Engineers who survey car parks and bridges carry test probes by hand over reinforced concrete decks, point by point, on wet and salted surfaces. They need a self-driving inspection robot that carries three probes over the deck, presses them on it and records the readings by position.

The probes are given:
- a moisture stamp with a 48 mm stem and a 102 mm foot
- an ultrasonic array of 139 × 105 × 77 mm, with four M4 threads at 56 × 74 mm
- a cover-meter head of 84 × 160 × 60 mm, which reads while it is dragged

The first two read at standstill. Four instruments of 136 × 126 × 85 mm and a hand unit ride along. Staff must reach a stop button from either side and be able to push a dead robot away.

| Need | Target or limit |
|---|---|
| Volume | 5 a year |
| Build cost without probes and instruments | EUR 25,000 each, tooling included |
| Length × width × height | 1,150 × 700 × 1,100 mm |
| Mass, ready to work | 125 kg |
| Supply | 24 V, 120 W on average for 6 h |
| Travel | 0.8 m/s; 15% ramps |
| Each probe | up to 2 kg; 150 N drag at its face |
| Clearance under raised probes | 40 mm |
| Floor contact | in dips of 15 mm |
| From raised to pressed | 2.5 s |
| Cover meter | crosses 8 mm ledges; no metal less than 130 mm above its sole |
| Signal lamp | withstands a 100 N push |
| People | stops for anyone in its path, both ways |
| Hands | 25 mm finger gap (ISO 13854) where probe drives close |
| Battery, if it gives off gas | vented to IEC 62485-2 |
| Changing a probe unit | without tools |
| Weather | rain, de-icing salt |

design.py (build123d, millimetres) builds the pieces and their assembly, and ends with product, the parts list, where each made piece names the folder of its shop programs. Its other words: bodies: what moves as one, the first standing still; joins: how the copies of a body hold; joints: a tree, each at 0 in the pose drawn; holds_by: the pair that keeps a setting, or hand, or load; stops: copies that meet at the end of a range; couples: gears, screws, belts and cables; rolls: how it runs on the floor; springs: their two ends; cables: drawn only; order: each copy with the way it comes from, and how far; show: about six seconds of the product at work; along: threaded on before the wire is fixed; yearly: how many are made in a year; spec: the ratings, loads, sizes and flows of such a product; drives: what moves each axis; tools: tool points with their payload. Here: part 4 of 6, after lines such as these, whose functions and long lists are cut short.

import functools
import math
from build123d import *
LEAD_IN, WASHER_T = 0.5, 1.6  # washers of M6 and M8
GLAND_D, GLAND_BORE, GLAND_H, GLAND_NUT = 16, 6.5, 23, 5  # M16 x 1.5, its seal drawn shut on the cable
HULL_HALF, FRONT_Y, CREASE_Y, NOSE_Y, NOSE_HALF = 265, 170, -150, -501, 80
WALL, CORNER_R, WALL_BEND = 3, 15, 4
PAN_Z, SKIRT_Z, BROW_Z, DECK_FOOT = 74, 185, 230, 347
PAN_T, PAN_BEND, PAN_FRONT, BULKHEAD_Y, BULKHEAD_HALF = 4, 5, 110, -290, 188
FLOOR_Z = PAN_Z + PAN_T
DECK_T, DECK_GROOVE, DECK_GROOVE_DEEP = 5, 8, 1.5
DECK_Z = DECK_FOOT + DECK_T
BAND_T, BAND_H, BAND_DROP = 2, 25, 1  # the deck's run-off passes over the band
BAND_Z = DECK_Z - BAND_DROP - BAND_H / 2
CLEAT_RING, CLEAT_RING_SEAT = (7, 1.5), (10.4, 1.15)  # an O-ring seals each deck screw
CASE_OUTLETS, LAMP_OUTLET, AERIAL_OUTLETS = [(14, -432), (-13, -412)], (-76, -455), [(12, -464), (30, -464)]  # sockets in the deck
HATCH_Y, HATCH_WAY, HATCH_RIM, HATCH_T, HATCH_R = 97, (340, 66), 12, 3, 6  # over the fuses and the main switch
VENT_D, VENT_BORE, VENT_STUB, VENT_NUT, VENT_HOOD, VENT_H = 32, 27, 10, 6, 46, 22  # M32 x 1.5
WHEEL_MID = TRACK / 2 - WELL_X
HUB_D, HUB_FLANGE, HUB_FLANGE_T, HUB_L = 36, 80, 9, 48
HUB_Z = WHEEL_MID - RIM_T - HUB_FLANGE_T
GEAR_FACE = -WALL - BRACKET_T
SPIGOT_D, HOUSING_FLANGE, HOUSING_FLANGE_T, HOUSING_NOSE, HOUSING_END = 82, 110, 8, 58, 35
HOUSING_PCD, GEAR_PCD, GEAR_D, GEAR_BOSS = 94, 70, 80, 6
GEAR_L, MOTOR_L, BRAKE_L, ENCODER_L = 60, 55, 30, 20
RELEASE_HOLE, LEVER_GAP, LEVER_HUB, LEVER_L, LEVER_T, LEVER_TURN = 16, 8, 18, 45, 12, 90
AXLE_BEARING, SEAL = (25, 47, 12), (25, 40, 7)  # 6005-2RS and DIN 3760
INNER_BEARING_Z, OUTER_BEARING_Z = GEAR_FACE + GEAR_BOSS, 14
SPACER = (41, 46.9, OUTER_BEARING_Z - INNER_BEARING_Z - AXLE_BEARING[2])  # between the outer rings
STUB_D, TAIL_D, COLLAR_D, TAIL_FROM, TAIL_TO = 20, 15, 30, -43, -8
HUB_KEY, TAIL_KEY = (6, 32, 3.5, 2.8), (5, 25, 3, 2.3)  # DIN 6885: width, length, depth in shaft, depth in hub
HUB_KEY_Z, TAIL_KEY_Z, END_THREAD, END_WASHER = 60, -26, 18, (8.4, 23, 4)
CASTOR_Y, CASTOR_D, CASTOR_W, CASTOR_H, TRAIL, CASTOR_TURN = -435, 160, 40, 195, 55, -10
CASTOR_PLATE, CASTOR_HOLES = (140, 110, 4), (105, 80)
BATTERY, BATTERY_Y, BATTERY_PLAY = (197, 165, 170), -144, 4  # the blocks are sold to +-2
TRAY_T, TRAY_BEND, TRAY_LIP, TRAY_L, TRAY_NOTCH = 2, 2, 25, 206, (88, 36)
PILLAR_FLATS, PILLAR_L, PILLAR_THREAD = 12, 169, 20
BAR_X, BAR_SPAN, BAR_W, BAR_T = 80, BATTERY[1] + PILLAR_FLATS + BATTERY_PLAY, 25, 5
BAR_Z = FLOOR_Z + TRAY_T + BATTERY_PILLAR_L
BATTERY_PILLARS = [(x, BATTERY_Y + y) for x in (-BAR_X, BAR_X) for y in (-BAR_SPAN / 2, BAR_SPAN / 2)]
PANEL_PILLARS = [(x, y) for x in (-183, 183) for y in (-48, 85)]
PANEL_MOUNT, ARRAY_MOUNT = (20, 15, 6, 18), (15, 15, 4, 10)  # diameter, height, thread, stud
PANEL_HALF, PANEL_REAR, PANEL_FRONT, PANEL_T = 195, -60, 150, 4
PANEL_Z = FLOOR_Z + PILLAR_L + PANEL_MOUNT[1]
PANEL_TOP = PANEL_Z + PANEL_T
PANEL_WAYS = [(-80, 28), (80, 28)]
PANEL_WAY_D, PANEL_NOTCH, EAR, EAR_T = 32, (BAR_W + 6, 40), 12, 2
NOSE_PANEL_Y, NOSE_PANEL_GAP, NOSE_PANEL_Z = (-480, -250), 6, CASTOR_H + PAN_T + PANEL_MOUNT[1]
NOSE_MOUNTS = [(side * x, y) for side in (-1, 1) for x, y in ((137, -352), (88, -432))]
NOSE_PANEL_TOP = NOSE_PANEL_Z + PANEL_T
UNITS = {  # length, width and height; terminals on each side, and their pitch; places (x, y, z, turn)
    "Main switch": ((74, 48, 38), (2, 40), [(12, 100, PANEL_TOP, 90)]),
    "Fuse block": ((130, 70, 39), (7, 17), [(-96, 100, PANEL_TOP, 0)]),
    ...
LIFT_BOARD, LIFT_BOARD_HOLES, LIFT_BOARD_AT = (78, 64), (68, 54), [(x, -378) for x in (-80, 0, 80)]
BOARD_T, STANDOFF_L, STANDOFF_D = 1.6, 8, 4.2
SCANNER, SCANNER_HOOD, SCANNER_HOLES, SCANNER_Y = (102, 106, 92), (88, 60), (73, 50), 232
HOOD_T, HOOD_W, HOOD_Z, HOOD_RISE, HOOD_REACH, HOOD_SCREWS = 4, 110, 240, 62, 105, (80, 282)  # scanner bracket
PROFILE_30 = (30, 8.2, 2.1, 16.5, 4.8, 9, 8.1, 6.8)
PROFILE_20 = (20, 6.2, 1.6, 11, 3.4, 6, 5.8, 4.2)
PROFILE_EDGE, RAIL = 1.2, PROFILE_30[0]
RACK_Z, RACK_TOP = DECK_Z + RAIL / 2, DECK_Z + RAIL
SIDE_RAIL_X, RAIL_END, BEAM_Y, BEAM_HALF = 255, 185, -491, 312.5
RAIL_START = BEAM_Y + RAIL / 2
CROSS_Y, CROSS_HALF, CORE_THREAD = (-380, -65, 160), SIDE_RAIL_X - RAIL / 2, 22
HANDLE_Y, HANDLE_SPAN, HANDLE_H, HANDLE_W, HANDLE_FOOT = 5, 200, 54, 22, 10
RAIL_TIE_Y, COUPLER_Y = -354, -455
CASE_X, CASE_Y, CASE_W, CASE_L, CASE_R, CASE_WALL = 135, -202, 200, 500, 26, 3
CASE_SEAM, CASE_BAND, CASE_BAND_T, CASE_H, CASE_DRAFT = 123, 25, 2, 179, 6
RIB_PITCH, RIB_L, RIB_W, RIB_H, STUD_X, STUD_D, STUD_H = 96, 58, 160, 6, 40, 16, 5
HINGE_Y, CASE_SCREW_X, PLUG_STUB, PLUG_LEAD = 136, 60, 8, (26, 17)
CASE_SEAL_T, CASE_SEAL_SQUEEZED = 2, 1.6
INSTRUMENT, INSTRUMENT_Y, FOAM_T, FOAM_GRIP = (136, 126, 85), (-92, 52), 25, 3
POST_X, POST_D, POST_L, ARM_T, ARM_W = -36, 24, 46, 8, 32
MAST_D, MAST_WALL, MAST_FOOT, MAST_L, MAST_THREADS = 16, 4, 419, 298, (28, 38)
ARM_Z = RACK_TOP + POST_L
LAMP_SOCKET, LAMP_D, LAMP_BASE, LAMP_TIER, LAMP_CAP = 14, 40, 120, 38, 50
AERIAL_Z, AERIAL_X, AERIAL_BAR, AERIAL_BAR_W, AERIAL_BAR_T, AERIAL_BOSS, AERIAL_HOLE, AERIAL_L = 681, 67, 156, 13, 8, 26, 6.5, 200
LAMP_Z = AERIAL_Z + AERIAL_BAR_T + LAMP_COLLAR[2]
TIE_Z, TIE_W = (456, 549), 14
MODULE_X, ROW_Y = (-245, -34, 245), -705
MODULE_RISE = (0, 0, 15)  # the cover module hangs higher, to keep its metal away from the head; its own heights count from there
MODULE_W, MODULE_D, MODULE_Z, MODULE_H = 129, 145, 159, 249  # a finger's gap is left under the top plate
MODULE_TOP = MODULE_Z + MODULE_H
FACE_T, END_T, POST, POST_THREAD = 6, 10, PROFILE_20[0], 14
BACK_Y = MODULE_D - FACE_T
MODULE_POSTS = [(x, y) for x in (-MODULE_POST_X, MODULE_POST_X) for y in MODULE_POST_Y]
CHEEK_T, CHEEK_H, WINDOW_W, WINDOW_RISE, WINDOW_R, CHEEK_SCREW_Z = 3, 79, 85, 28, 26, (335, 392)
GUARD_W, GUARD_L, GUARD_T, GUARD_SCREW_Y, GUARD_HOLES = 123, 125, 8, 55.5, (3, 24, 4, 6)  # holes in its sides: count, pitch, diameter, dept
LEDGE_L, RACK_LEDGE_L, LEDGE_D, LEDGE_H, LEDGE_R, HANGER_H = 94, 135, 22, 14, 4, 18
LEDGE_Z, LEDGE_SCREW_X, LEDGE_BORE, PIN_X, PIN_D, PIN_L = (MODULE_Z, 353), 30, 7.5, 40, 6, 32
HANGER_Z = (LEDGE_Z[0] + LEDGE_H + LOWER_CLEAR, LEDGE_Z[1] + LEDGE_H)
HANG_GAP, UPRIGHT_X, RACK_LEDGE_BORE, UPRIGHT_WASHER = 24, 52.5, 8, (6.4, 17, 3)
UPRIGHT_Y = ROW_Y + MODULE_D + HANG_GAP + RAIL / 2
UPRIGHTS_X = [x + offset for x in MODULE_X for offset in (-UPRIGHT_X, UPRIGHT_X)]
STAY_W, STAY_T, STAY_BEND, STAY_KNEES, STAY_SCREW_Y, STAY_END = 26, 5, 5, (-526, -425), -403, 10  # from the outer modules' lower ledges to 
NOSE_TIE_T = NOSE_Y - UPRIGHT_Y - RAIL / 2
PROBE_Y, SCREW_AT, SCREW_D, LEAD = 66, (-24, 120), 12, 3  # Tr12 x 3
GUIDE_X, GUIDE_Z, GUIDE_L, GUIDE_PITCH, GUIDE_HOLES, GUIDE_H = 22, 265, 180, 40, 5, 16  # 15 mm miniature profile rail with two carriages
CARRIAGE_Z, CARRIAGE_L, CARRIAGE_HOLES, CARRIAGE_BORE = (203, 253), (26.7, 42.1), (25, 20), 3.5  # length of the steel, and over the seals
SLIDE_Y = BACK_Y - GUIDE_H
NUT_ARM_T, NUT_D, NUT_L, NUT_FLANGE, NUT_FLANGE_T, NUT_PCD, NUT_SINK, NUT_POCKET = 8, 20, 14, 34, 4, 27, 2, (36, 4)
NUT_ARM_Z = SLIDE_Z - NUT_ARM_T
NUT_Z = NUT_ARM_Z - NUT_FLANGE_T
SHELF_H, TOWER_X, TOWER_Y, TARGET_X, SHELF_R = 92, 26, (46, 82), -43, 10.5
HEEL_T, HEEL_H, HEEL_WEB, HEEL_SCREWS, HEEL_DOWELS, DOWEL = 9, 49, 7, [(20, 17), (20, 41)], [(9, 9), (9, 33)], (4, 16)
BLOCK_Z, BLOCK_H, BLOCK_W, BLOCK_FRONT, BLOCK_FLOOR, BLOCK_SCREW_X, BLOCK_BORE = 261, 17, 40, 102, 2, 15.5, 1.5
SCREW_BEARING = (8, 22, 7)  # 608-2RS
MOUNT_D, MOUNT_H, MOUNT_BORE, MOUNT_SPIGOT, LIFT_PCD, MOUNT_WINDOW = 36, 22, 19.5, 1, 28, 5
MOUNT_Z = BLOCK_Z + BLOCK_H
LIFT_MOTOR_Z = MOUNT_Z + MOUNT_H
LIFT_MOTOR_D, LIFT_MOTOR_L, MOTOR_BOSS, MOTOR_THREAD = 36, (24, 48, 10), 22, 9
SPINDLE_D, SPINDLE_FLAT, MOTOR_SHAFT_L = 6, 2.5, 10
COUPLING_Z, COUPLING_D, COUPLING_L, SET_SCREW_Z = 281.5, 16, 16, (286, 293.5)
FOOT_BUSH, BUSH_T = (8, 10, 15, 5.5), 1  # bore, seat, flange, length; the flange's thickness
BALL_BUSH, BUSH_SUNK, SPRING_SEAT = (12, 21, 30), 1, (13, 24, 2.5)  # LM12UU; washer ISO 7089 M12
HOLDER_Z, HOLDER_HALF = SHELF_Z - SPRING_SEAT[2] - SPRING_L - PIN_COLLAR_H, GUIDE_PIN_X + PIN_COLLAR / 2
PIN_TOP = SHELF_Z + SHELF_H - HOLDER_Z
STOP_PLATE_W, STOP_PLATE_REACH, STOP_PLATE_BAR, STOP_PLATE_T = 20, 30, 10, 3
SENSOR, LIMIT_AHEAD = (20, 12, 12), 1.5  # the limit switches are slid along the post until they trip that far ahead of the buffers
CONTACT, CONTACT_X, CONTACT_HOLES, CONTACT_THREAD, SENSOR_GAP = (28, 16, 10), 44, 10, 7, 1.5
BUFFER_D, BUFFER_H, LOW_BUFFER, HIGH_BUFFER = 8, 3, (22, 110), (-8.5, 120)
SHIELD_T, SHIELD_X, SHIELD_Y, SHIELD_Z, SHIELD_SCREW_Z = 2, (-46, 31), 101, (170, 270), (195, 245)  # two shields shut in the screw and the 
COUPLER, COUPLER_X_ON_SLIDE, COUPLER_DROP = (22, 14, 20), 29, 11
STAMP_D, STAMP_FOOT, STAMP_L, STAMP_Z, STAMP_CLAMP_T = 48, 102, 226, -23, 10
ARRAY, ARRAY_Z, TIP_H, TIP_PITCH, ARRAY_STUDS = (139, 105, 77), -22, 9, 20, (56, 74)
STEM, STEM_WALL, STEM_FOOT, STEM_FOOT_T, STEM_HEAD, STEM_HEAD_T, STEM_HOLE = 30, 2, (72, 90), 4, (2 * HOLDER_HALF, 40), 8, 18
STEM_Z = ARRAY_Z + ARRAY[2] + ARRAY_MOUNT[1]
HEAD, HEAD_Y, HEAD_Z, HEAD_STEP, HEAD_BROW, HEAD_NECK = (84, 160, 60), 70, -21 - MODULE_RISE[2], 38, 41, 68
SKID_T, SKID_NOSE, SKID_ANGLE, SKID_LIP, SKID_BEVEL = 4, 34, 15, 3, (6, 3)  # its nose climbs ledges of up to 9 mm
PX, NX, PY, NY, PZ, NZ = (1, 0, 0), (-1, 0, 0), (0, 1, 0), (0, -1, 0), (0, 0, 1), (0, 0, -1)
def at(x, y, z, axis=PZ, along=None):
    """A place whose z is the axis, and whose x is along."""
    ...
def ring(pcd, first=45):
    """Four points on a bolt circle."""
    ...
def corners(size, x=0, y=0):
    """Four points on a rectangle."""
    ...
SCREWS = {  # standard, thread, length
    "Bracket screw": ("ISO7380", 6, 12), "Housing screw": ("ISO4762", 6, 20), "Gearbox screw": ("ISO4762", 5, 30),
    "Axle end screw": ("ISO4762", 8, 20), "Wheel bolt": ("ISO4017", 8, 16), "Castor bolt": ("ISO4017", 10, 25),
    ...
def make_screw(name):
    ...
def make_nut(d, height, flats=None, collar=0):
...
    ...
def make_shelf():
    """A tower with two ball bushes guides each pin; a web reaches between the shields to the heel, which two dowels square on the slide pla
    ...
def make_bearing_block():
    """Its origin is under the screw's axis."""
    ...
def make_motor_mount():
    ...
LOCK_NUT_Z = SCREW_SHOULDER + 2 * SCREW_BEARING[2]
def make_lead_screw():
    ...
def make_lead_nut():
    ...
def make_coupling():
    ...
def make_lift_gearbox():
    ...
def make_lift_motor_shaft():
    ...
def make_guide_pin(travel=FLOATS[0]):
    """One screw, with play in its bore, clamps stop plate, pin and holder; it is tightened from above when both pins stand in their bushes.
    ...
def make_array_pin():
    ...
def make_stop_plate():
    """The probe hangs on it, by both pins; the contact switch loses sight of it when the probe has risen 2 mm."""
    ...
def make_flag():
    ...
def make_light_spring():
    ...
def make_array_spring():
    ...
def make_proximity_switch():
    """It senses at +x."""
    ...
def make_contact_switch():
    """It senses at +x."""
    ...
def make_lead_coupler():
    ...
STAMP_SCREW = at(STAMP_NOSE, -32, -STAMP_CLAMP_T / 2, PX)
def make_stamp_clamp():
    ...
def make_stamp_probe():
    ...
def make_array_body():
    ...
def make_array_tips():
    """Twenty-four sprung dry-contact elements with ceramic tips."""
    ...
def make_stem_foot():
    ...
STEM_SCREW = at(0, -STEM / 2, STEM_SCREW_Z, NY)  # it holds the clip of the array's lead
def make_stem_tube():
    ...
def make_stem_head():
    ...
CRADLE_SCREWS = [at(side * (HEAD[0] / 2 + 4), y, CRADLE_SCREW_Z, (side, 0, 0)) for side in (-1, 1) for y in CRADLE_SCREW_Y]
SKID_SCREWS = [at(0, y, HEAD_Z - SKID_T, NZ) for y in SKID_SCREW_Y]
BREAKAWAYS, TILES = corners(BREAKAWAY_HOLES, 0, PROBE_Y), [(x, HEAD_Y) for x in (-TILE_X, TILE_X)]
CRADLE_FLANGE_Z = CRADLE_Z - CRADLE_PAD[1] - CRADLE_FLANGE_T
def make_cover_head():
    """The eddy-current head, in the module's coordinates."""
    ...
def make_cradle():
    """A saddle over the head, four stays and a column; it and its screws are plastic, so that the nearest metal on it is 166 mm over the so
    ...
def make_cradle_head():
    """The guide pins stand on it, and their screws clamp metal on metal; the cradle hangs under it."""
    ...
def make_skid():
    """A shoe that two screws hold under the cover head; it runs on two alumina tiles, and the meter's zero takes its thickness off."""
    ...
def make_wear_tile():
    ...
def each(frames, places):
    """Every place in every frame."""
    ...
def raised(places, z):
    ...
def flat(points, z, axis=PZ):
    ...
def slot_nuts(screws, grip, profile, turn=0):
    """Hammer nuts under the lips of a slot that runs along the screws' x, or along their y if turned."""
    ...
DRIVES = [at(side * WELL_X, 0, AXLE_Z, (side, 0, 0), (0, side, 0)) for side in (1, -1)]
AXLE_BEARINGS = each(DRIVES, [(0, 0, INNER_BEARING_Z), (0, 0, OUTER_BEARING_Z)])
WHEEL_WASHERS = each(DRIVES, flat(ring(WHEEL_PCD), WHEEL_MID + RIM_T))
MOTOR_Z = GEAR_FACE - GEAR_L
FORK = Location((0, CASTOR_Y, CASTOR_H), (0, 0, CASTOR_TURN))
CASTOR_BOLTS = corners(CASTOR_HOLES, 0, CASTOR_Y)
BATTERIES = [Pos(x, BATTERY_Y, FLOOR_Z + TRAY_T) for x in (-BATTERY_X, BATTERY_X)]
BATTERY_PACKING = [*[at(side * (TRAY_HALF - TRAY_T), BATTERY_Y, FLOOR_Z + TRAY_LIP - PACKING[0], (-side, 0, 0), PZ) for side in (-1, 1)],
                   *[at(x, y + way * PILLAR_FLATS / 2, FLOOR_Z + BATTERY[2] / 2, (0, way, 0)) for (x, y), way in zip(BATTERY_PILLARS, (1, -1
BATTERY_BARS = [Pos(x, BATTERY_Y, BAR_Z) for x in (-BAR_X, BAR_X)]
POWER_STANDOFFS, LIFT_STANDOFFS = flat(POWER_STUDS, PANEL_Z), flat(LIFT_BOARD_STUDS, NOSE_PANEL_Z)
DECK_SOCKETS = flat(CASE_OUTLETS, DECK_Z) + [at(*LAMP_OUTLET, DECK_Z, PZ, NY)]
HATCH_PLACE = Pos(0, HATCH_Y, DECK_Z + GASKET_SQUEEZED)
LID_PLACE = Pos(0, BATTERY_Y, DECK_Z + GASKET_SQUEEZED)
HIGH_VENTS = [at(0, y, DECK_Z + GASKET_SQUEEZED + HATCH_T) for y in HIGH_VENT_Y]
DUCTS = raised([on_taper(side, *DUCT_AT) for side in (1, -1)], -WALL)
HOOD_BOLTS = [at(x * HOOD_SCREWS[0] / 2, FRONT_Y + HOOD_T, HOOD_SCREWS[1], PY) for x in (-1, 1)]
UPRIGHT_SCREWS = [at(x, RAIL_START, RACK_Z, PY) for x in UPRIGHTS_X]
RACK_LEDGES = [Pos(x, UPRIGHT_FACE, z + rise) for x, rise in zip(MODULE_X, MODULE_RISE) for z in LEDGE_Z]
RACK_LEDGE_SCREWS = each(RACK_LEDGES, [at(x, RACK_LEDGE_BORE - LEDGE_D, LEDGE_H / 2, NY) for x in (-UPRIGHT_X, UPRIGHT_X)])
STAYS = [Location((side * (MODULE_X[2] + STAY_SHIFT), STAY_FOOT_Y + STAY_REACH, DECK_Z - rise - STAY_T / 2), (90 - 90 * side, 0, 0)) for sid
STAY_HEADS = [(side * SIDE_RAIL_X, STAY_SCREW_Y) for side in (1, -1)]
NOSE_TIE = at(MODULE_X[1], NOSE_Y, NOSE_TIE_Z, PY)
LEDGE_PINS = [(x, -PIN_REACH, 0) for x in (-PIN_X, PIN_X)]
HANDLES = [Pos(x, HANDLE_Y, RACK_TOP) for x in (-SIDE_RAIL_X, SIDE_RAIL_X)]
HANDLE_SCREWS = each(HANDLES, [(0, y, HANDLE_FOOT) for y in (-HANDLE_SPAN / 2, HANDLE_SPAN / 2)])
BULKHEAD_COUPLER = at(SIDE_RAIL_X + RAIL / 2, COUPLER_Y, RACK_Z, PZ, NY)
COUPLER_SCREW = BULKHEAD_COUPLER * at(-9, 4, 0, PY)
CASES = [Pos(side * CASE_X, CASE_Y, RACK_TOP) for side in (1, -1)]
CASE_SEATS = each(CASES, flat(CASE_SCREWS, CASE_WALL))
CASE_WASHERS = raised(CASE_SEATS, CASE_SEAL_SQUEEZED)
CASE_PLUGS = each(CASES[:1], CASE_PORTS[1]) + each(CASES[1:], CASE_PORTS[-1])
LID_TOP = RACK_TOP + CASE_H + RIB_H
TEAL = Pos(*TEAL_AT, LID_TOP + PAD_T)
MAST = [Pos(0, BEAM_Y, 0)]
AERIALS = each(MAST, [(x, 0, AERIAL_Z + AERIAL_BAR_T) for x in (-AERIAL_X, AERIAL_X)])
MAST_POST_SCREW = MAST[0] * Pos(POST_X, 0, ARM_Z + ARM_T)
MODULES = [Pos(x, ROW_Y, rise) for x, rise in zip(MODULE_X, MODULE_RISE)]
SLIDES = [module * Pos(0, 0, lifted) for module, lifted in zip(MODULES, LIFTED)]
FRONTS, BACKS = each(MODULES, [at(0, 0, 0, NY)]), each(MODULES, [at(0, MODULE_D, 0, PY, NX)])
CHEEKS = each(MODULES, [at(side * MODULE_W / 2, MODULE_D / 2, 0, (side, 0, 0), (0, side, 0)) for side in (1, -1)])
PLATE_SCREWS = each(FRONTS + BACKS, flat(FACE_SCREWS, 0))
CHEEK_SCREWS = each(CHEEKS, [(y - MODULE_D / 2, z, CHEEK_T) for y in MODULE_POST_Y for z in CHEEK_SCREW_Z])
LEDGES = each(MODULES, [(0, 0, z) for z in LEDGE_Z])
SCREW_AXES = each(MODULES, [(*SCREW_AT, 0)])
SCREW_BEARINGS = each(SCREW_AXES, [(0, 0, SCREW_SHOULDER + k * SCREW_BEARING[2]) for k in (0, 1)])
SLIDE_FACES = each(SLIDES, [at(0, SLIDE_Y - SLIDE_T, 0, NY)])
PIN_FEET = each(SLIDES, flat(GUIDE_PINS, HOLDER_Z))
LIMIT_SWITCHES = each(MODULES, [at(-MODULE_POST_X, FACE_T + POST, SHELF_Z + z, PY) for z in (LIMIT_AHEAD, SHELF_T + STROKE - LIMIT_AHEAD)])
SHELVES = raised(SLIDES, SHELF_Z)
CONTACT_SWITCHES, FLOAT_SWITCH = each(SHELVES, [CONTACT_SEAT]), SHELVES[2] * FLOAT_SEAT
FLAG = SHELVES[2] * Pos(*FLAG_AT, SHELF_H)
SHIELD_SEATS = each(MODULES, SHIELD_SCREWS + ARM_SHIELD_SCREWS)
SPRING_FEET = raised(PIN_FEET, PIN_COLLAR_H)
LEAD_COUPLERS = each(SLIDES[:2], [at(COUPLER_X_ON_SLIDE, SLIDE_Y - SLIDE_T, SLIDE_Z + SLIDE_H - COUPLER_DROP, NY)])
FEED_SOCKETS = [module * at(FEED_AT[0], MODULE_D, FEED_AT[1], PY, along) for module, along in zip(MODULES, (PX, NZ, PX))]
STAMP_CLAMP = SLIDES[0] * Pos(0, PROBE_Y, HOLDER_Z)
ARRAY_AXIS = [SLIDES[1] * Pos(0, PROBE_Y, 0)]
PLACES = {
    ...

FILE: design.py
    "Deck": [Pos(0, 0, DECK_FOOT)], "Deck gasket": [Pos(0, 0, DECK_FOOT)], "Deck plug": DECK_SOCKETS[:2], "Lamp plug": DECK_SOCKETS[2:], "Deck nut": raised(DECK_SOCKETS, -DECK_T - GLAND_NUT),
    "Aerial socket": flat(AERIAL_OUTLETS, DECK_Z), "Aerial socket nut": flat(AERIAL_OUTLETS, DECK_FOOT, NZ),
    "Hatch": [HATCH_PLACE], "Hatch gasket": [HATCH_PLACE], "Hatch screw": each([HATCH_PLACE], flat(HATCH_SCREWS, HATCH_T)), "Main switch handle": [Pos(*SWITCH_AT)],
    "Battery lid": [LID_PLACE], "Battery lid gasket": [LID_PLACE], "Battery lid screw": each([LID_PLACE], flat(LID_SCREWS, HATCH_T)), "Cable duct": DUCTS,
    "Vent": LOW_VENTS + HIGH_VENTS, "Vent nut": raised(LOW_VENTS, -PAN_T - VENT_NUT) + raised(HIGH_VENTS, -HATCH_T - VENT_NUT),
    "Edge band": [at(0, 0, BAND_Z), at(0, 0, BAND_Z, NZ, NX)], "Band screw": raised(BAND_SCREWS, BAND_T),
    "Black socket": SOCKETS[:1], "Blue socket": SOCKETS[1:], "Gland": FEED_GLANDS + SCANNER_GLANDS,
    "Panel nut": raised(SOCKETS + FEED_GLANDS, -WALL - GLAND_NUT) + raised(SCANNER_GLANDS, -PAN_T - GLAND_NUT),
    "Nose nut": each(NOSE_SCREWS, [at(0, 0, -WALL, NZ)]),
    "Stop button": STOP_BUTTONS, "Stop head": STOP_BUTTONS, "Key switch": [KEY_SWITCH], "Key": [KEY_SWITCH], "Stop contacts": STOP_BUTTONS, "Key contacts": [KEY_SWITCH],
    "Reset button": [RESET_BUTTON], "Reset cap": [RESET_BUTTON], "Reset contacts": [RESET_BUTTON],
    "Scanner bracket": [Pos(0, FRONT_Y, HOOD_Z)], "Scanner bracket screw": HOOD_BOLTS,
    "Scanner bracket nut": each(HOOD_BOLTS, [at(0, 0, -HOOD_T - WALL, NZ)]),
    "Scanner": [Pos(0, SCANNER_Y, HOOD_Z)], "Scanner hood": [Pos(0, SCANNER_Y, HOOD_Z - SCANNER[2])],
    "Scanner screw": flat(corners(SCANNER_HOLES, 0, SCANNER_Y), HOOD_Z + HOOD_T),

    "Drive bracket": raised(DRIVES, -WALL), "Bracket screw": each(DRIVES, flat(BRACKET_SCREWS, 0)),
    "Bearing housing": DRIVES, "Housing screw": each(DRIVES, flat(ring(HOUSING_PCD), HOUSING_FLANGE_T)),
    "Axle bearing outer ring": AXLE_BEARINGS, "Axle bearing inner ring": AXLE_BEARINGS,
    "Bearing spacer": raised(DRIVES, OUTER_BEARING_Z - SPACER[2]), "Shaft seal": raised(DRIVES, HOUSING_END - SEAL[2]), "Wheel shaft": DRIVES,
    "Tail key": each(DRIVES, [key_place(TAIL_D, TAIL_KEY, TAIL_KEY_Z)]), "Hub key": each(DRIVES, [key_place(STUB_D, HUB_KEY, HUB_KEY_Z)]),
    "Wheel gearbox": raised(DRIVES, GEAR_FACE), "Gearbox output": raised(DRIVES, GEAR_FACE), "Wheel motor": raised(DRIVES, MOTOR_Z),
    "Wheel brake": raised(DRIVES, MOTOR_Z - MOTOR_L), "Wheel encoder": raised(DRIVES, MOTOR_Z - MOTOR_L - BRAKE_L),
    "Brake lever": RELEASES, "Lever grommet": RELEASES,
    "Gearbox screw": each(DRIVES, flat(ring(GEAR_PCD, 0), HOUSING_FLANGE_T)),
    "Hub": raised(DRIVES, HUB_Z), "Hub washer": raised(DRIVES, HUB_Z + HUB_L), "Axle end screw": raised(DRIVES, HUB_Z + HUB_L + END_WASHER[2]),
    "Rim": raised(DRIVES, WHEEL_MID), "Tyre": raised(DRIVES, WHEEL_MID), "Wheel washer": WHEEL_WASHERS, "Wheel bolt": raised(WHEEL_WASHERS, WASHER_T),
    "Castor plate": [Pos(0, CASTOR_Y, CASTOR_H)], "Castor fork": [FORK], "Castor disc": [FORK * CASTOR_AXLE], "Castor tyre": [FORK * CASTOR_AXLE],
    "Castor nut": flat(CASTOR_BOLTS, CASTOR_H - CASTOR_PLATE[2], NZ), "Castor washer": flat(CASTOR_BOLTS, CASTOR_H + PAN_T),
    "Castor bolt": flat(CASTOR_BOLTS, CASTOR_H + PAN_T + 2),

    "Battery tray": [Pos(0, BATTERY_Y, FLOOR_Z)], "Battery": BATTERIES, "Battery packing": BATTERY_PACKING,
    "Battery pillar": flat(BATTERY_PILLARS, FLOOR_Z + TRAY_T), "Pillar": flat(PANEL_PILLARS, FLOOR_Z), "Pillar screw": flat(BATTERY_PILLARS + PANEL_PILLARS, PAN_Z, NZ),
    "Battery bar": BATTERY_BARS, "Battery strip": BATTERY_BARS, "Battery bar screw": flat(BATTERY_PILLARS, BAR_Z + BAR_T),
    "Panel mount": flat(PANEL_PILLARS, FLOOR_Z + PILLAR_L), "Panel": [Pos(0, 0, PANEL_Z)], "Panel mount nut": flat(PANEL_PILLARS, PANEL_TOP), "Panel grommet": flat(PANEL_WAYS, PANEL_TOP),
    "Nose mount": flat(NOSE_MOUNTS, CASTOR_H + PAN_T), "Nose panel": [Pos(0, 0, NOSE_PANEL_Z)], "Nose mount nut": flat(NOSE_MOUNTS, CASTOR_H, NZ) + flat(NOSE_MOUNTS, NOSE_PANEL_TOP),
    **{name: unit_places(name) for name in UNITS}, "Unit screw": UNIT_SCREWS,
    "Power board standoff": POWER_STANDOFFS, "Power board": [POWER_PLACE],
    "Power board screw": raised(POWER_STANDOFFS, STANDOFF_L + BOARD_T),
    "Lift board standoff": LIFT_STANDOFFS, "Lift board": flat(LIFT_BOARD_AT, NOSE_PANEL_Z + STANDOFF_L), "Lift board screw": raised(LIFT_STANDOFFS, STANDOFF_L + BOARD_T),

    **{name: [Pos(0, y, RACK_Z)] for name, y in zip(("Cross rail", "Middle cross rail", "Front cross rail"), CROSS_Y)},
    "Side rail": [at(SIDE_RAIL_X, RAIL_START, RACK_Z, PZ, PY)], "Left side rail": [at(-SIDE_RAIL_X, RAIL_START, RACK_Z, PZ, PY)], "Beam": [Pos(0, BEAM_Y, RACK_Z)],
    "Rack screw": raised([at(side * (SIDE_RAIL_X + RAIL / 2), y, RACK_Z, (side, 0, 0)) for side in (1, -1) for y in CROSS_Y] + each([Pos(0, BEAM_Y, RACK_Z)], BEAM_SEATS), -PROFILE_30[5]),
    "End cap": [at(side * BEAM_HALF, BEAM_Y, RACK_Z, (side, 0, 0)) for side in (1, -1)],
    "Deck screw": flat(DECK_SCREWS, RACK_TOP - PROFILE_30[5]),
    "Upright": [Pos(x, UPRIGHT_Y, MODULE_Z + MODULE_RISE[2] * (x > 0)) for x in UPRIGHTS_X[:2] + UPRIGHTS_X[4:]], "Middle upright": [Pos(x, UPRIGHT_Y, MODULE_Z) for x in UPRIGHTS_X[2:4]],
    "Upright washer": UPRIGHT_SCREWS, "Upright screw": raised(UPRIGHT_SCREWS, UPRIGHT_WASHER[2]),
    "Rack ledge": RACK_LEDGES, "Rack ledge screw": RACK_LEDGE_SCREWS, "Rack pin": each(RACK_LEDGES, LEDGE_PINS),
    "Upright nut": slot_nuts(RACK_LEDGE_SCREWS, LEDGE_D - RACK_LEDGE_BORE, PROFILE_30, 90) + slot_nuts(UPRIGHT_SCREWS, RAIL, PROFILE_30, 90)
                   + slot_nuts(each([NOSE_TIE], flat(TIE_SCREWS, 0)), NOSE_TIE_T, PROFILE_30, 90),
    "Stay": STAYS[:1], "Left stay": STAYS[1:],
    "Stay foot screw": [at(x, STAY_FOOT_Y, MODULE_Z + rise - STAY_T, NZ) for x, rise in zip(MODULE_X[::-2], MODULE_RISE[::-2])],
    "Stay head screw": flat(STAY_HEADS, RACK_TOP - PROFILE_30[5]), "Stay nut": flat(STAY_HEADS, DECK_Z - STAY_T, NZ),
    "Nose tie": [NOSE_TIE], "Tie screw": each([NOSE_TIE], flat(TIE_SCREWS, 0)), "Nose screw": raised(NOSE_SCREWS, NOSE_TIE_T),
    "Beam nut": slot_nuts([MAST_POST_SCREW], POST_L + ARM_T, PROFILE_30),
    "Cross rail nut": slot_nuts(CASE_SEATS, CASE_WALL, PROFILE_30), "Side rail nut": slot_nuts(HANDLE_SCREWS, HANDLE_FOOT, PROFILE_30, 90) + slot_nuts([COUPLER_SCREW], 4, PROFILE_30),
    "Bow handle": HANDLES, "Handle screw": HANDLE_SCREWS, "Rail tie": [Pos(SIDE_RAIL_X, RAIL_TIE_Y, RACK_Z)],
    "Bulkhead coupler": [BULKHEAD_COUPLER], "Coupler screw": [COUPLER_SCREW],

    "Right case tub": CASES[:1], "Left case tub": CASES[1:], "Tub band": raised(CASES, CASE_FOOT),
    "Case lid": raised(CASES, CASE_SEAM), "Lid band": raised(CASES, CASE_SEAM),
    "Case handle": each(CASES, [at(0, end * CASE_L / 2, CASE_SEAM - 3, (0, end, 0), (-end, 0, 0)) for end in (-1, 1)]),
    "Case hinge": [case * at(side * CASE_W / 2, y, CASE_SEAM, (side, 0, 0), (0, side, 0)) for case, side in zip(CASES, (1, -1)) for y in (-HINGE_Y, HINGE_Y)],
    "Case latch": [case * at(side * CASE_W / 2, y, CASE_SEAM, (side, 0, 0), (0, side, 0)) for case, side in zip(CASES, (-1, 1)) for y in (-HINGE_Y, HINGE_Y)],
    "Case plug": CASE_PLUGS, "Case seal": raised(CASE_WASHERS, -CASE_SEAL_T), "Case washer": CASE_WASHERS, "Case screw": raised(CASE_WASHERS, WASHER_T),
    "Foam": each(CASES, [(0, 0, CASE_WALL)]), "Instrument": each(CASES, [(0, y, CASE_WALL) for y in INSTRUMENT_Y]),
    "Pad": [Pos(-CASE_X, CASE_Y - 2 * RIB_PITCH, LID_TOP)], "Teal top": [TEAL], "Teal base": [TEAL],

    "Mast post": each(MAST, [(POST_X, 0, RACK_TOP)]), "Mast arm": raised(MAST, ARM_Z), "Mast post screw": [MAST_POST_SCREW],
    "Mast tube": raised(MAST, MAST_FOOT), "Mast grommet": raised(MAST, MAST_FOOT), "Mast nut": each(MAST, [at(0, 0, ARM_Z + ARM_T), at(0, 0, ARM_Z, NZ)]),
    "Mast tie": each(MAST, [(0, 0, z) for z in TIE_Z]),
    "Aerial bar": raised(MAST, AERIAL_Z), "Lamp collar": raised(MAST, AERIAL_Z + AERIAL_BAR_T),
    "Rod aerial": AERIALS[:1], "Whip aerial": AERIALS[1:], "Aerial nut": each(AERIALS, [at(0, 0, -AERIAL_BAR_T, NZ)]),
    "Lamp base": raised(MAST, LAMP_Z),
    **{name: raised(MAST, LAMP_Z + LAMP_BASE + k * LAMP_TIER) for k, name in enumerate(("Green tier", "Amber tier", "Red tier", "Lamp cap"))},

    "Front plate": FRONTS, "Back plate": BACKS, "Top plate": raised(MODULES, MODULE_TOP), "Bottom plate": raised(MODULES, MODULE_Z),
    "Module post": each(MODULES, flat(MODULE_POSTS, MODULE_Z + END_T)),

    "Post screw": each(MODULES, flat(MODULE_POSTS, MODULE_TOP) + flat(MODULE_POSTS, MODULE_Z, NZ)),
    "Face screw": PLATE_SCREWS, "Cheek": CHEEKS, "Cheek screw": CHEEK_SCREWS,
    "Post nut": slot_nuts(PLATE_SCREWS, FACE_T, PROFILE_20, 90) + slot_nuts(CHEEK_SCREWS, CHEEK_T, PROFILE_20, 90) + slot_nuts(LIMIT_SWITCHES, 0, PROFILE_20, 90)
                + slot_nuts(SHIELD_SEATS, SHIELD_T, PROFILE_20, 90),
    "Screw shield": MODULES, "Arm shield": each(MODULES, [at(ARM_SHIELD_X, 0, 0, PX)]), "Shield screw": SHIELD_SEATS,
    "Guard frame": raised(MODULES[::2], MODULE_Z - GUARD_T), "Guard screw": each(MODULES[::2], flat(GUARD_SCREWS, MODULE_Z - GUARD_T, NZ)),
    "Ledge": LEDGES, "Ledge pin": each(LEDGES, LEDGE_PINS), "Ledge screw": each(FRONTS, flat(LEDGE_SCREWS, LEDGE_D - LEDGE_BORE)),
    "Lower hanger": each(MODULES, [at(0, MODULE_D, HANGER_Z[0], PZ, NX)]), "Hanger": each(MODULES, [at(0, MODULE_D, HANGER_Z[1], PZ, NX)]),
    "Hanger screw": each(BACKS, flat(HANGER_SCREWS, LEDGE_D - LEDGE_BORE)),
    "Thumb screw": each(MODULES, [(0, MODULE_D + PIN_REACH, HANGER_Z[1] + HANGER_H)]),
    "Feed socket": FEED_SOCKETS,

    "Guide rail": each(MODULES, [at(GUIDE_X, BACK_Y, GUIDE_Z, NY, PZ)]), "Guide screw": each(MODULES, [at(x, BACK_Y - 5.5, z, NY) for x, z in GUIDE_SCREWS]),
    "Carriage": each(SLIDES, [at(GUIDE_X, BACK_Y, z, NY, PZ) for z in CARRIAGE_Z]),
    "Carriage screw": each(SLIDE_FACES, flat(CARRIAGE_SCREWS, -CARRIAGE_BORE)),
    "Slide plate": SLIDE_FACES,
    "Nut arm": raised(SLIDES, NUT_ARM_Z), "Arm screw": each(SLIDES, flat(ARM_SCREWS, NUT_ARM_Z, NZ)),
    "Lead nut": each(SLIDES, [(*SCREW_AT, NUT_Z)]), "Nut screw": each(SLIDES, flat(NUT_SCREWS, NUT_Z, NZ)),
    "Shelf": SHELVES, "Shelf screw": each(SHELVES, [at(x, HEEL_Y, z, NY) for x, z in HEEL_SCREWS]),
    "Heel dowel": each(SHELVES, [at(x, SLIDE_Y - LEAD_IN, z, NY) for x, z in HEEL_DOWELS]),
    "Pin bush": each(SHELVES, flat(GUIDE_PINS, 0, NZ) + flat(GUIDE_PINS, SHELF_H - BUSH_SUNK)), "Spring seat": each(SHELVES, flat(GUIDE_PINS, 0, NZ)),
    "Bearing block": raised(SCREW_AXES, BLOCK_Z), "Block screw": each(BACKS, flat(seen_from_behind(BLOCK_SCREWS), 0)),
    "Screw bearing outer ring": SCREW_BEARINGS, "Screw bearing inner ring": SCREW_BEARINGS,
    "Lead screw": SCREW_AXES, "Lock nut": raised(SCREW_AXES, LOCK_NUT_Z), "Foot bush": raised(SCREW_AXES, MODULE_Z + END_T - NUT_POCKET[1]),
    "Coupling": raised(SCREW_AXES, COUPLING_Z), "Set screw": each(SCREW_AXES, [at(0, -SPINDLE_FLAT - SCREWS["Set screw"][2], z, NY) for z in SET_SCREW_Z]),
    "Motor mount": raised(SCREW_AXES, MOUNT_Z), "Lift motor screw": each(SCREW_AXES, flat(ring(LIFT_PCD), BLOCK_Z + BLOCK_BORE, NZ)),
    "Lift gearbox": raised(SCREW_AXES, LIFT_MOTOR_Z), "Lift motor shaft": raised(SCREW_AXES, LIFT_MOTOR_Z),
    "Lift motor": each(SCREW_AXES, [at(0, 0, LIFT_MOTOR_Z + LIFT_MOTOR_L[0], NZ)]),
    "Lift encoder": each(SCREW_AXES, [at(0, 0, LIFT_MOTOR_Z + sum(LIFT_MOTOR_L[:2]), NZ)]),
    "Low buffer": each(MODULES, [at(*LOW_BUFFER, MODULE_Z + END_T, NZ)]), "High buffer": each(MODULES, [at(*HIGH_BUFFER, BLOCK_Z)]),
    "Limit switch": LIMIT_SWITCHES, "Limit switch screw": raised(LIMIT_SWITCHES, SENSOR[2]),
    "Contact switch": CONTACT_SWITCHES, "Contact switch screw": raised(each(SHELVES, CONTACT_SCREWS) + each(SHELVES[2:], FLOAT_SCREWS), CONTACT[2]),
    "Float switch": [FLOAT_SWITCH], "Flag": [FLAG], "Flag screw": raised([FLAG], STOP_PLATE_T),
    "Lead coupler": LEAD_COUPLERS, "Lead coupler screw": raised(LEAD_COUPLERS, COUPLER[1]),
    "Guide pin": PIN_FEET[:2] + PIN_FEET[4:], "Array pin": PIN_FEET[2:4], "Stop plate": each(SHELVES, [(0, PROBE_Y, SHELF_H)]), "Pin screw": raised(PIN_FEET, PIN_TOP + STOP_PLATE_T),
    "Light spring": SPRING_FEET[:2] + SPRING_FEET[4:], "Array spring": SPRING_FEET[2:4],

    "Stamp clamp": [STAMP_CLAMP], "Stamp clamp screw": [STAMP_CLAMP * STAMP_SCREW], "Stamp probe": each(SLIDES[:1], [(0, PROBE_Y, STAMP_Z)]),
    "Array body": raised(ARRAY_AXIS, ARRAY_Z), "Array tips": raised(ARRAY_AXIS, ARRAY_Z),
    "Array mount": each(ARRAY_AXIS, flat(corners(ARRAY_STUDS), ARRAY_Z + ARRAY[2])), "Array nut": each(ARRAY_AXIS, flat(corners(ARRAY_STUDS), STEM_Z + STEM_FOOT_T)),
    "Stem foot": raised(ARRAY_AXIS, STEM_Z), "Stem tube": raised(ARRAY_AXIS, STEM_Z + STEM_FOOT_T), "Stem head": raised(ARRAY_AXIS, HOLDER_Z),
    "Stem screw": each(raised(ARRAY_AXIS, STEM_Z + STEM_FOOT_T), [STEM_SCREW]),
    "Foot grommet": each(ARRAY_AXIS, [at(0, 0, STEM_Z, NZ)]), "Head grommet": raised(ARRAY_AXIS, HOLDER_Z),
    "Cover head": SLIDES[2:], "Cradle": SLIDES[2:], "Cradle screw": each(SLIDES[2:], CRADLE_SCREWS),
    "Cradle head": each(SLIDES[2:], [(0, PROBE_Y, HOLDER_Z)]), "Breakaway screw": each(SLIDES[2:], flat(BREAKAWAYS, HOLDER_Z)), "Breakaway nut": each(SLIDES[2:], flat(BREAKAWAYS, CRADLE_FLANGE_Z, NZ)),
    "Skid": SLIDES[2:], "Skid screw": each(SLIDES[2:], SKID_SCREWS), "Wear tile": each(SLIDES[2:], flat(TILES, HEAD_Z - SKID_T)),
}


def placed(name, piece):
    return [place * piece for place in PLACES[name]]


if __name__ == "__main__":
    assembly = Compound(children=[
        *placed("Floor pan", make_floor_pan()),  # Floor pan
        *placed("Front wall", make_front_wall()),  # Front wall
        *placed("Right wall", make_right_wall()),  # Right wall
        *placed("Left wall", make_left_wall()),  # Left wall
        *placed("Well wall", make_well_wall()),  # Well wall
        *placed("Right mudguard", make_right_mudguard()),  # Right mudguard
        *placed("Left mudguard", make_left_mudguard()),  # Left mudguard
        *placed("Cleat", make_cleat()),  # Cleat
        *placed("Cleat screw", make_screw("Cleat screw")),  # Cleat screw
        *placed("Cleat ring", make_o_ring(CLEAT_RING)),  # Cleat ring
        *placed("Deck", make_deck()),  # Deck
        *placed("Deck gasket", make_deck_gasket()),  # Deck gasket
        *placed("Deck plug", make_deck_plug()),  # Deck plug
        *placed("Lamp plug", make_lamp_plug()),  # Lamp plug
        *placed("Deck nut", make_nut(GLAND_D, GLAND_NUT, 20)),  # Deck nut
        *placed("Aerial socket", make_aerial_socket()),  # Aerial socket
        *placed("Aerial socket nut", make_nut(6, 3.2)),  # Aerial socket nut
        *placed("Hatch", make_hatch()),  # Hatch
        *placed("Hatch gasket", make_hatch_gasket()),  # Hatch gasket
        *placed("Hatch screw", make_screw("Hatch screw")),  # Hatch screw
        *placed("Main switch handle", make_switch_handle()),  # Main switch handle
        *placed("Battery lid", make_battery_lid()),  # Battery lid
        *placed("Battery lid gasket", make_battery_lid_gasket()),  # Battery lid gasket
        *placed("Battery lid screw", make_screw("Battery lid screw")),  # Battery lid screw
        *placed("Vent", make_vent()),  # Vent
        *placed("Vent nut", make_nut(VENT_D, VENT_NUT, 38)),  # Vent nut
        *placed("Cable duct", make_duct()),  # Cable duct
        *placed("Edge band", make_edge_band()),  # Edge band
        *placed("Band screw", make_screw("Band screw")),  # Band screw
        *placed("Black socket", make_socket(26, 14)),  # Black socket
        *placed("Blue socket", make_socket(21, 17)),  # Blue socket
        *placed("Gland", make_gland()),  # Gland
        *placed("Panel nut", make_nut(GLAND_D, GLAND_NUT, 20)),  # Panel nut
        *placed("Nose nut", make_clinch_nut()),  # Nose nut
        *placed("Stop button", make_switch_body()),  # Stop button
        *placed("Stop head", make_stop_head()),  # Stop head
        *placed("Key switch", make_switch_body()),  # Key switch
        *placed("Key", make_key_barrel()),  # Key
        *placed("Stop contacts", make_switch_contacts()),  # Stop contacts
        *placed("Key contacts", make_switch_contacts()),  # Key contacts
        *placed("Reset button", make_switch_body()),  # Reset button
        *placed("Reset cap", make_reset_cap()),  # Reset cap
        *placed("Reset contacts", make_switch_contacts()),  # Reset contacts
        *placed("Scanner bracket", make_scanner_bracket()),  # Scanner bracket
        *placed("Scanner bracket screw", make_screw("Scanner bracket screw")),  # Scanner bracket screw
        *placed("Scanner bracket nut", make_nut(6, 5.2, collar=1.8)),  # Scanner bracket nut
        *placed("Scanner", make_scanner()),  # Scanner
        *placed("Scanner hood", make_scanner_hood()),  # Scanner hood
        *placed("Scanner screw", make_screw("Scanner screw")),  # Scanner screw
        *placed("Drive bracket", make_drive_bracket()),  # Drive bracket
        *placed("Bracket screw", make_screw("Bracket screw")),  # Bracket screw
        *placed("Bearing housing", make_bearing_housing()),  # Bearing housing
        *placed("Housing screw", make_screw("Housing screw")),  # Housing screw
        *placed("Axle bearing outer ring", make_bearing_ring(AXLE_BEARING, inner=False)),  # Axle bearing outer ring
        *placed("Axle bearing inner ring", make_bearing_ring(AXLE_BEARING, inner=True)),  # Axle bearing inner ring
        *placed("Bearing spacer", make_bearing_spacer()),  # Bearing spacer
        *placed("Shaft seal", make_shaft_seal()),  # Shaft seal
        *placed("Wheel shaft", make_wheel_shaft()),  # Wheel shaft
        *placed("Tail key", make_key(TAIL_KEY)),  # Tail key
        *placed("Hub key", make_key(HUB_KEY)),  # Hub key
        *placed("Wheel gearbox", make_wheel_gearbox()),  # Wheel gearbox
        *placed("Gearbox output", make_gearbox_output()),  # Gearbox output
        *placed("Wheel motor", make_motor_can(72, MOTOR_L, lead=12)),  # Wheel motor
        *placed("Wheel brake", make_wheel_brake()),  # Wheel brake
        *placed("Brake lever", make_brake_lever()),  # Brake lever
        *placed("Lever grommet", make_grommet(RELEASE_HOLE, PAN_T)),  # Lever grommet
        *placed("Wheel encoder", make_motor_can(56, ENCODER_L, lead=8)),  # Wheel encoder
        *placed("Gearbox screw", make_screw("Gearbox screw")),  # Gearbox screw
        *placed("Hub", make_hub()),  # Hub
        *placed("Hub washer", make_sleeve(*END_WASHER)),  # Hub washer
        *placed("Axle end screw", make_screw("Axle end screw")),  # Axle end screw
        *placed("Rim", make_rim()),  # Rim
        *placed("Tyre", make_tyre()),  # Tyre
        *placed("Wheel washer", make_sleeve(8.4, 16, WASHER_T)),  # Wheel washer
        *placed("Wheel bolt", make_screw("Wheel bolt")),  # Wheel bolt
        *placed("Castor plate", make_castor_plate()),  # Castor plate
        *placed("Castor fork", make_castor_fork()),  # Castor fork
        *placed("Castor disc", make_castor_disc()),  # Castor disc
        *placed("Castor tyre", make_castor_tyre()),  # Castor tyre
        *placed("Castor nut", make_nut(10, 8.4, collar=3)),  # Castor nut
        *placed("Castor washer", make_sleeve(10.5, 20, 2)),  # Castor washer
        *placed("Castor bolt", make_screw("Castor bolt")),  # Castor bolt
        *placed("Battery tray", make_battery_tray()),  # Battery tray
        *placed("Battery", make_battery()),  # Battery
        *placed("Battery packing", make_battery_packing()),  # Battery packing
        *placed("Battery pillar", make_battery_pillar()),  # Battery pillar
        *placed("Pillar", make_pillar()),  # Pillar
        *placed("Pillar screw", make_screw("Pillar screw")),  # Pillar screw
        *placed("Battery bar", make_battery_bar()),  # Battery bar
        *placed("Battery strip", make_battery_strip()),  # Battery strip
        *placed("Battery bar screw", make_screw("Battery bar screw")),  # Battery bar screw
        *placed("Panel mount", make_rubber_mount(PANEL_MOUNT)),  # Panel mount
        *placed("Panel", make_panel()),  # Panel
        *placed("Panel mount nut", make_nut(6, 5.2, collar=1.8)),  # Panel mount nut
        *placed("Panel grommet", make_grommet(PANEL_WAY_D, PANEL_T)),  # Panel grommet
        *placed("Nose mount", make_rubber_mount(PANEL_MOUNT)),  # Nose mount
        *placed("Nose panel", make_nose_panel()),  # Nose panel
        *placed("Nose mount nut", make_nut(6, 5.2, collar=1.8)),  # Nose mount nut
        *placed("Main switch", make_unit("Main switch")),  # Main switch
        *placed("Computer", make_unit("Computer")),  # Computer
        *placed("Servo amplifier", make_unit("Servo amplifier")),  # Servo amplifier
        *placed("Safety relay", make_unit("Safety relay")),  # Safety relay
        *placed("Instrument converter", make_unit("Instrument converter")),  # Instrument converter
        *placed("Network switch", make_unit("Network switch")),  # Network switch
        *placed("Contactor", make_unit("Contactor")),  # Contactor
        *placed("Fuse block", make_unit("Fuse block")),  # Fuse block
        *placed("Unit screw", make_screw("Unit screw")),  # Unit screw
        *placed("Power board standoff", make_sleeve(3, STANDOFF_D, STANDOFF_L)),  # Power board standoff
        *placed("Power board", make_power_board()),  # Power board
        *placed("Power board screw", make_screw("Power board screw")),  # Power board screw
        *placed("Lift board standoff", make_sleeve(3, STANDOFF_D, STANDOFF_L)),  # Lift board standoff
        *placed("Lift board", make_lift_board()),  # Lift board
        *placed("Lift board screw", make_screw("Lift board screw")),  # Lift board screw
        *placed("Cross rail", make_cross_rail()),  # Cross rail
        *placed("Middle cross rail", make_middle_cross_rail()),  # Middle cross rail
        *placed("Front cross rail", make_front_cross_rail()),  # Front cross rail
        *placed("Side rail", make_side_rail()),  # Side rail
        *placed("Left side rail", make_left_side_rail()),  # Left side rail
        *placed("Beam", make_beam()),  # Beam
        *placed("End cap", make_end_cap()),  # End cap
        *placed("Rack screw", make_screw("Rack screw")),  # Rack screw
        *placed("Deck screw", make_screw("Deck screw")),  # Deck screw
        *placed("Upright", make_upright()),  # Upright
        *placed("Middle upright", make_middle_upright()),  # Middle upright
        *placed("Upright washer", make_sleeve(*UPRIGHT_WASHER)),  # Upright washer
        *placed("Upright screw", make_screw("Upright screw")),  # Upright screw
        *placed("Rack ledge", make_rack_ledge()),  # Rack ledge
        *placed("Rack ledge screw", make_screw("Rack ledge screw")),  # Rack ledge screw
        *placed("Rack pin", make_ledge_pin()),  # Rack pin
        *placed("Upright nut", make_sprung_nut(PROFILE_30, 6, 16, 7.8, 4.2, 1.8, 1.6)),  # Upright nut
        *placed("Stay", make_stay()),  # Stay
        *placed("Left stay", make_left_stay()),  # Left stay
        *placed("Stay foot screw", make_screw("Stay foot screw")),  # Stay foot screw
        *placed("Stay head screw", make_screw("Stay head screw")),  # Stay head screw
        *placed("Stay nut", make_nut(6, 5.2, collar=1.8)),  # Stay nut
        *placed("Nose tie", make_nose_tie()),  # Nose tie
        *placed("Tie screw", make_screw("Tie screw")),  # Tie screw
        *placed("Nose screw", make_screw("Nose screw")),  # Nose screw
        *placed("Beam nut", make_beam_nut()),  # Beam nut
        *placed("Cross rail nut", make_hammer_nut(6, 16, 7.8, 4.2, 1.8, 1.6)),  # Cross rail nut
        *placed("Side rail nut", make_hammer_nut(6, 16, 7.8, 4.2, 1.8, 1.6)),  # Side rail nut
        *placed("Bow handle", make_bow_handle()),  # Bow handle
        *placed("Handle screw", make_screw("Handle screw")),  # Handle screw
        *placed("Rail tie", make_rail_tie()),  # Rail tie
        *placed("Bulkhead coupler", make_bulkhead_coupler()),  # Bulkhead coupler
        *placed("Coupler screw", make_screw("Coupler screw")),  # Coupler screw
        *placed("Right case tub", make_case_tub(1)),  # Right case tub
        *placed("Left case tub", make_case_tub(-1)),  # Left case tub
        *placed("Tub band", make_case_band()),  # Tub band
        *placed("Case lid", make_case_lid()),  # Case lid
        *placed("Lid band", make_case_band()),  # Lid band
        *placed("Case handle", make_case_handle()),  # Case handle
        *placed("Case hinge", make_case_hinge()),  # Case hinge
        *placed("Case latch", make_case_latch()),  # Case latch
        *placed("Case plug", make_case_plug()),  # Case plug
        *placed("Case seal", make_sleeve(6, 18, CASE_SEAL_T)),  # Case seal
        *placed("Case washer", make_sleeve(6.4, 18, WASHER_T)),  # Case washer
        *placed("Case screw", make_screw("Case screw")),  # Case screw
        *placed("Foam", make_foam()),  # Foam
        *placed("Instrument", make_instrument()),  # Instrument
        *placed("Pad", make_pad()),  # Pad
        *placed("Teal top", make_teal_top()),  # Teal top
        *placed("Teal base", make_teal_base()),  # Teal base
        *placed("Mast post", make_mast_post()),  # Mast post
        *placed("Mast arm", make_mast_arm()),  # Mast arm
        *placed("Mast post screw", make_screw("Mast post screw")),  # Mast post screw
        *placed("Mast tube", make_mast_tube()),  # Mast tube
        *placed("Mast grommet", make_mast_grommet()),  # Mast grommet
        *placed("Mast nut", make_nut(MAST_D, 8)),  # Mast nut
        *placed("Mast tie", make_mast_tie()),  # Mast tie
        *placed("Aerial bar", make_aerial_bar()),  # Aerial bar
        *placed("Lamp collar", make_lamp_collar()),  # Lamp collar
        *placed("Rod aerial", make_aerial(whip=False)),  # Rod aerial
        *placed("Whip aerial", make_aerial(whip=True)),  # Whip aerial
        *placed("Aerial nut", make_nut(6, 3.2)),  # Aerial nut
        *placed("Lamp base", make_lamp_base()),  # Lamp base
        *placed("Green tier", make_lamp_tier(LAMP_TIER)),  # Green tier
        *placed("Amber tier", make_lamp_tier(LAMP_TIER)),  # Amber tier
        *placed("Red tier", make_lamp_tier(LAMP_TIER)),  # Red tier
        *placed("Lamp cap", make_lamp_tier(LAMP_CAP)),  # Lamp cap
        *placed("Front plate", make_front_plate()),  # Front plate
        *placed("Back plate", make_back_plate()),  # Back plate
        *placed("Top plate", make_top_plate()),  # Top plate
        *placed("Bottom plate", make_bottom_plate()),  # Bottom plate
        *placed("Module post", make_module_post()),  # Module post
        *placed("Post screw", make_screw("Post screw")),  # Post screw
        *placed("Face screw", make_screw("Face screw")),  # Face screw
        *placed("Cheek", make_cheek()),  # Cheek
        *placed("Cheek screw", make_screw("Cheek screw")),  # Cheek screw
        *placed("Post nut", make_sprung_nut(PROFILE_20, 4, 10, 5.8, 3.1, 1, 1.3)),  # Post nut
        *placed("Screw shield", make_screw_shield()),  # Screw shield
        *placed("Arm shield", make_arm_shield()),  # Arm shield
        *placed("Shield screw", make_screw("Shield screw")),  # Shield screw
        *placed("Guard frame", make_guard_frame()),  # Guard frame
        *placed("Guard screw", make_screw("Guard screw")),  # Guard screw
        *placed("Ledge", make_ledge()),  # Ledge
        *placed("Ledge pin", make_ledge_pin()),  # Ledge pin
        *placed("Ledge screw", make_screw("Ledge screw")),  # Ledge screw
        *placed("Hanger", make_hanger()),  # Hanger
        *placed("Lower hanger", make_lower_hanger()),  # Lower hanger
        *placed("Hanger screw", make_screw("Hanger screw")),  # Hanger screw
        *placed("Thumb screw", make_thumb_screw()),  # Thumb screw
        *placed("Feed socket", make_case_plug()),  # Feed socket
        *placed("Guide rail", make_guide_rail()),  # Guide rail
        *placed("Guide screw", make_screw("Guide screw")),  # Guide screw
        *placed("Carriage", make_carriage()),  # Carriage
        *placed("Carriage screw", make_screw("Carriage screw")),  # Carriage screw
        *placed("Slide plate", make_slide_plate()),  # Slide plate
        *placed("Nut arm", make_nut_arm()),  # Nut arm
        *placed("Arm screw", make_screw("Arm screw")),  # Arm screw
        *placed("Lead nut", make_lead_nut()),  # Lead nut
        *placed("Nut screw", make_screw("Nut screw")),  # Nut screw
        *placed("Shelf", make_shelf()),  # Shelf
        *placed("Shelf screw", make_screw("Shelf screw")),  # Shelf screw
        *placed("Heel dowel", make_dowel()),  # Heel dowel
        *placed("Pin bush", make_ball_bush()),  # Pin bush
        *placed("Spring seat", make_sleeve(*SPRING_SEAT)),  # Spring seat
        *placed("Bearing block", make_bearing_block()),  # Bearing block
        *placed("Block screw", make_screw("Block screw")),  # Block screw
        *placed("Screw bearing outer ring", make_bearing_ring(SCREW_BEARING, inner=False)),  # Screw bearing outer ring
        *placed("Screw bearing inner ring", make_bearing_ring(SCREW_BEARING, inner=True)),  # Screw bearing inner ring
        *placed("Lead screw", make_lead_screw()),  # Lead screw
        *placed("Lock nut", make_nut(8, 4)),  # Lock nut
        *placed("Foot bush", make_bush(FOOT_BUSH)),  # Foot bush
        *placed("Coupling", make_coupling()),  # Coupling
        *placed("Set screw", make_screw("Set screw")),  # Set screw
        *placed("Motor mount", make_motor_mount()),  # Motor mount
        *placed("Lift motor screw", make_screw("Lift motor screw")),  # Lift motor screw
        *placed("Lift gearbox", make_lift_gearbox()),  # Lift gearbox
        *placed("Lift motor shaft", make_lift_motor_shaft()),  # Lift motor shaft
        *placed("Lift motor", make_motor_can(LIFT_MOTOR_D - 1, LIFT_MOTOR_L[1])),  # Lift motor
        *placed("Lift encoder", make_motor_can(LIFT_MOTOR_D - 4, LIFT_MOTOR_L[2])),  # Lift encoder
        *placed("Low buffer", make_buffer()),  # Low buffer
        *placed("High buffer", make_buffer()),  # High buffer
        *placed("Limit switch", make_proximity_switch()),  # Limit switch
        *placed("Limit switch screw", make_screw("Limit switch screw")),  # Limit switch screw
        *placed("Contact switch", make_contact_switch()),  # Contact switch
        *placed("Contact switch screw", make_screw("Contact switch screw")),  # Contact switch screw
        *placed("Float switch", make_contact_switch()),  # Float switch
        *placed("Flag", make_flag()),  # Flag
        *placed("Flag screw", make_screw("Flag screw")),  # Flag screw
        *placed("Lead coupler", make_lead_coupler()),  # Lead coupler
        *placed("Lead coupler screw", make_screw("Lead coupler screw")),  # Lead coupler screw
        *placed("Guide pin", make_guide_pin()),  # Guide pin
        *placed("Array pin", make_array_pin()),  # Array pin
        *placed("Stop plate", make_stop_plate()),  # Stop plate
        *placed("Pin screw", make_screw("Pin screw")),  # Pin screw
        *placed("Light spring", make_light_spring()),  # Light spring
        *placed("Array spring", make_array_spring()),  # Array spring
        *placed("Stamp clamp", make_stamp_clamp()),  # Stamp clamp
        *placed("Stamp clamp screw", make_screw("Stamp clamp screw")),  # Stamp clamp screw
        *placed("Stamp probe", make_stamp_probe()),  # Stamp probe
        *placed("Array body", make_array_body()),  # Array body
        *placed("Array tips", make_array_tips()),  # Array tips
        *placed("Array mount", make_rubber_mount(ARRAY_MOUNT)),  # Array mount
        *placed("Array nut", make_nut(4, 3.2, collar=1.8)),  # Array nut
        *placed("Stem foot", make_stem_foot()),  # Stem foot
        *placed("Stem tube", make_stem_tube()),  # Stem tube
        *placed("Stem head", make_stem_head()),  # Stem head
        *placed("Stem screw", make_screw("Stem screw")),  # Stem screw
        *placed("Foot grommet", make_grommet(STEM_HOLE, STEM_FOOT_T)),  # Foot grommet
        *placed("Head grommet", make_grommet(STEM_HOLE, STEM_HEAD_T)),  # Head grommet
        *placed("Cover head", make_cover_head()),  # Cover head
        *placed("Cradle", make_cradle()),  # Cradle
        *placed("Cradle screw", make_screw("Cradle screw")),  # Cradle screw
        *placed("Cradle head", make_cradle_head()),  # Cradle head
        *placed("Breakaway screw", make_screw("Breakaway screw")),  # Breakaway screw
        *placed("Breakaway nut", make_nut(3, 2.4)),  # Breakaway nut
        *placed("Skid", make_skid()),  # Skid
        *placed("Skid screw", make_screw("Skid screw")),  # Skid screw
        *placed("Wear tile", make_wear_tile()),  # Wear tile
    ])
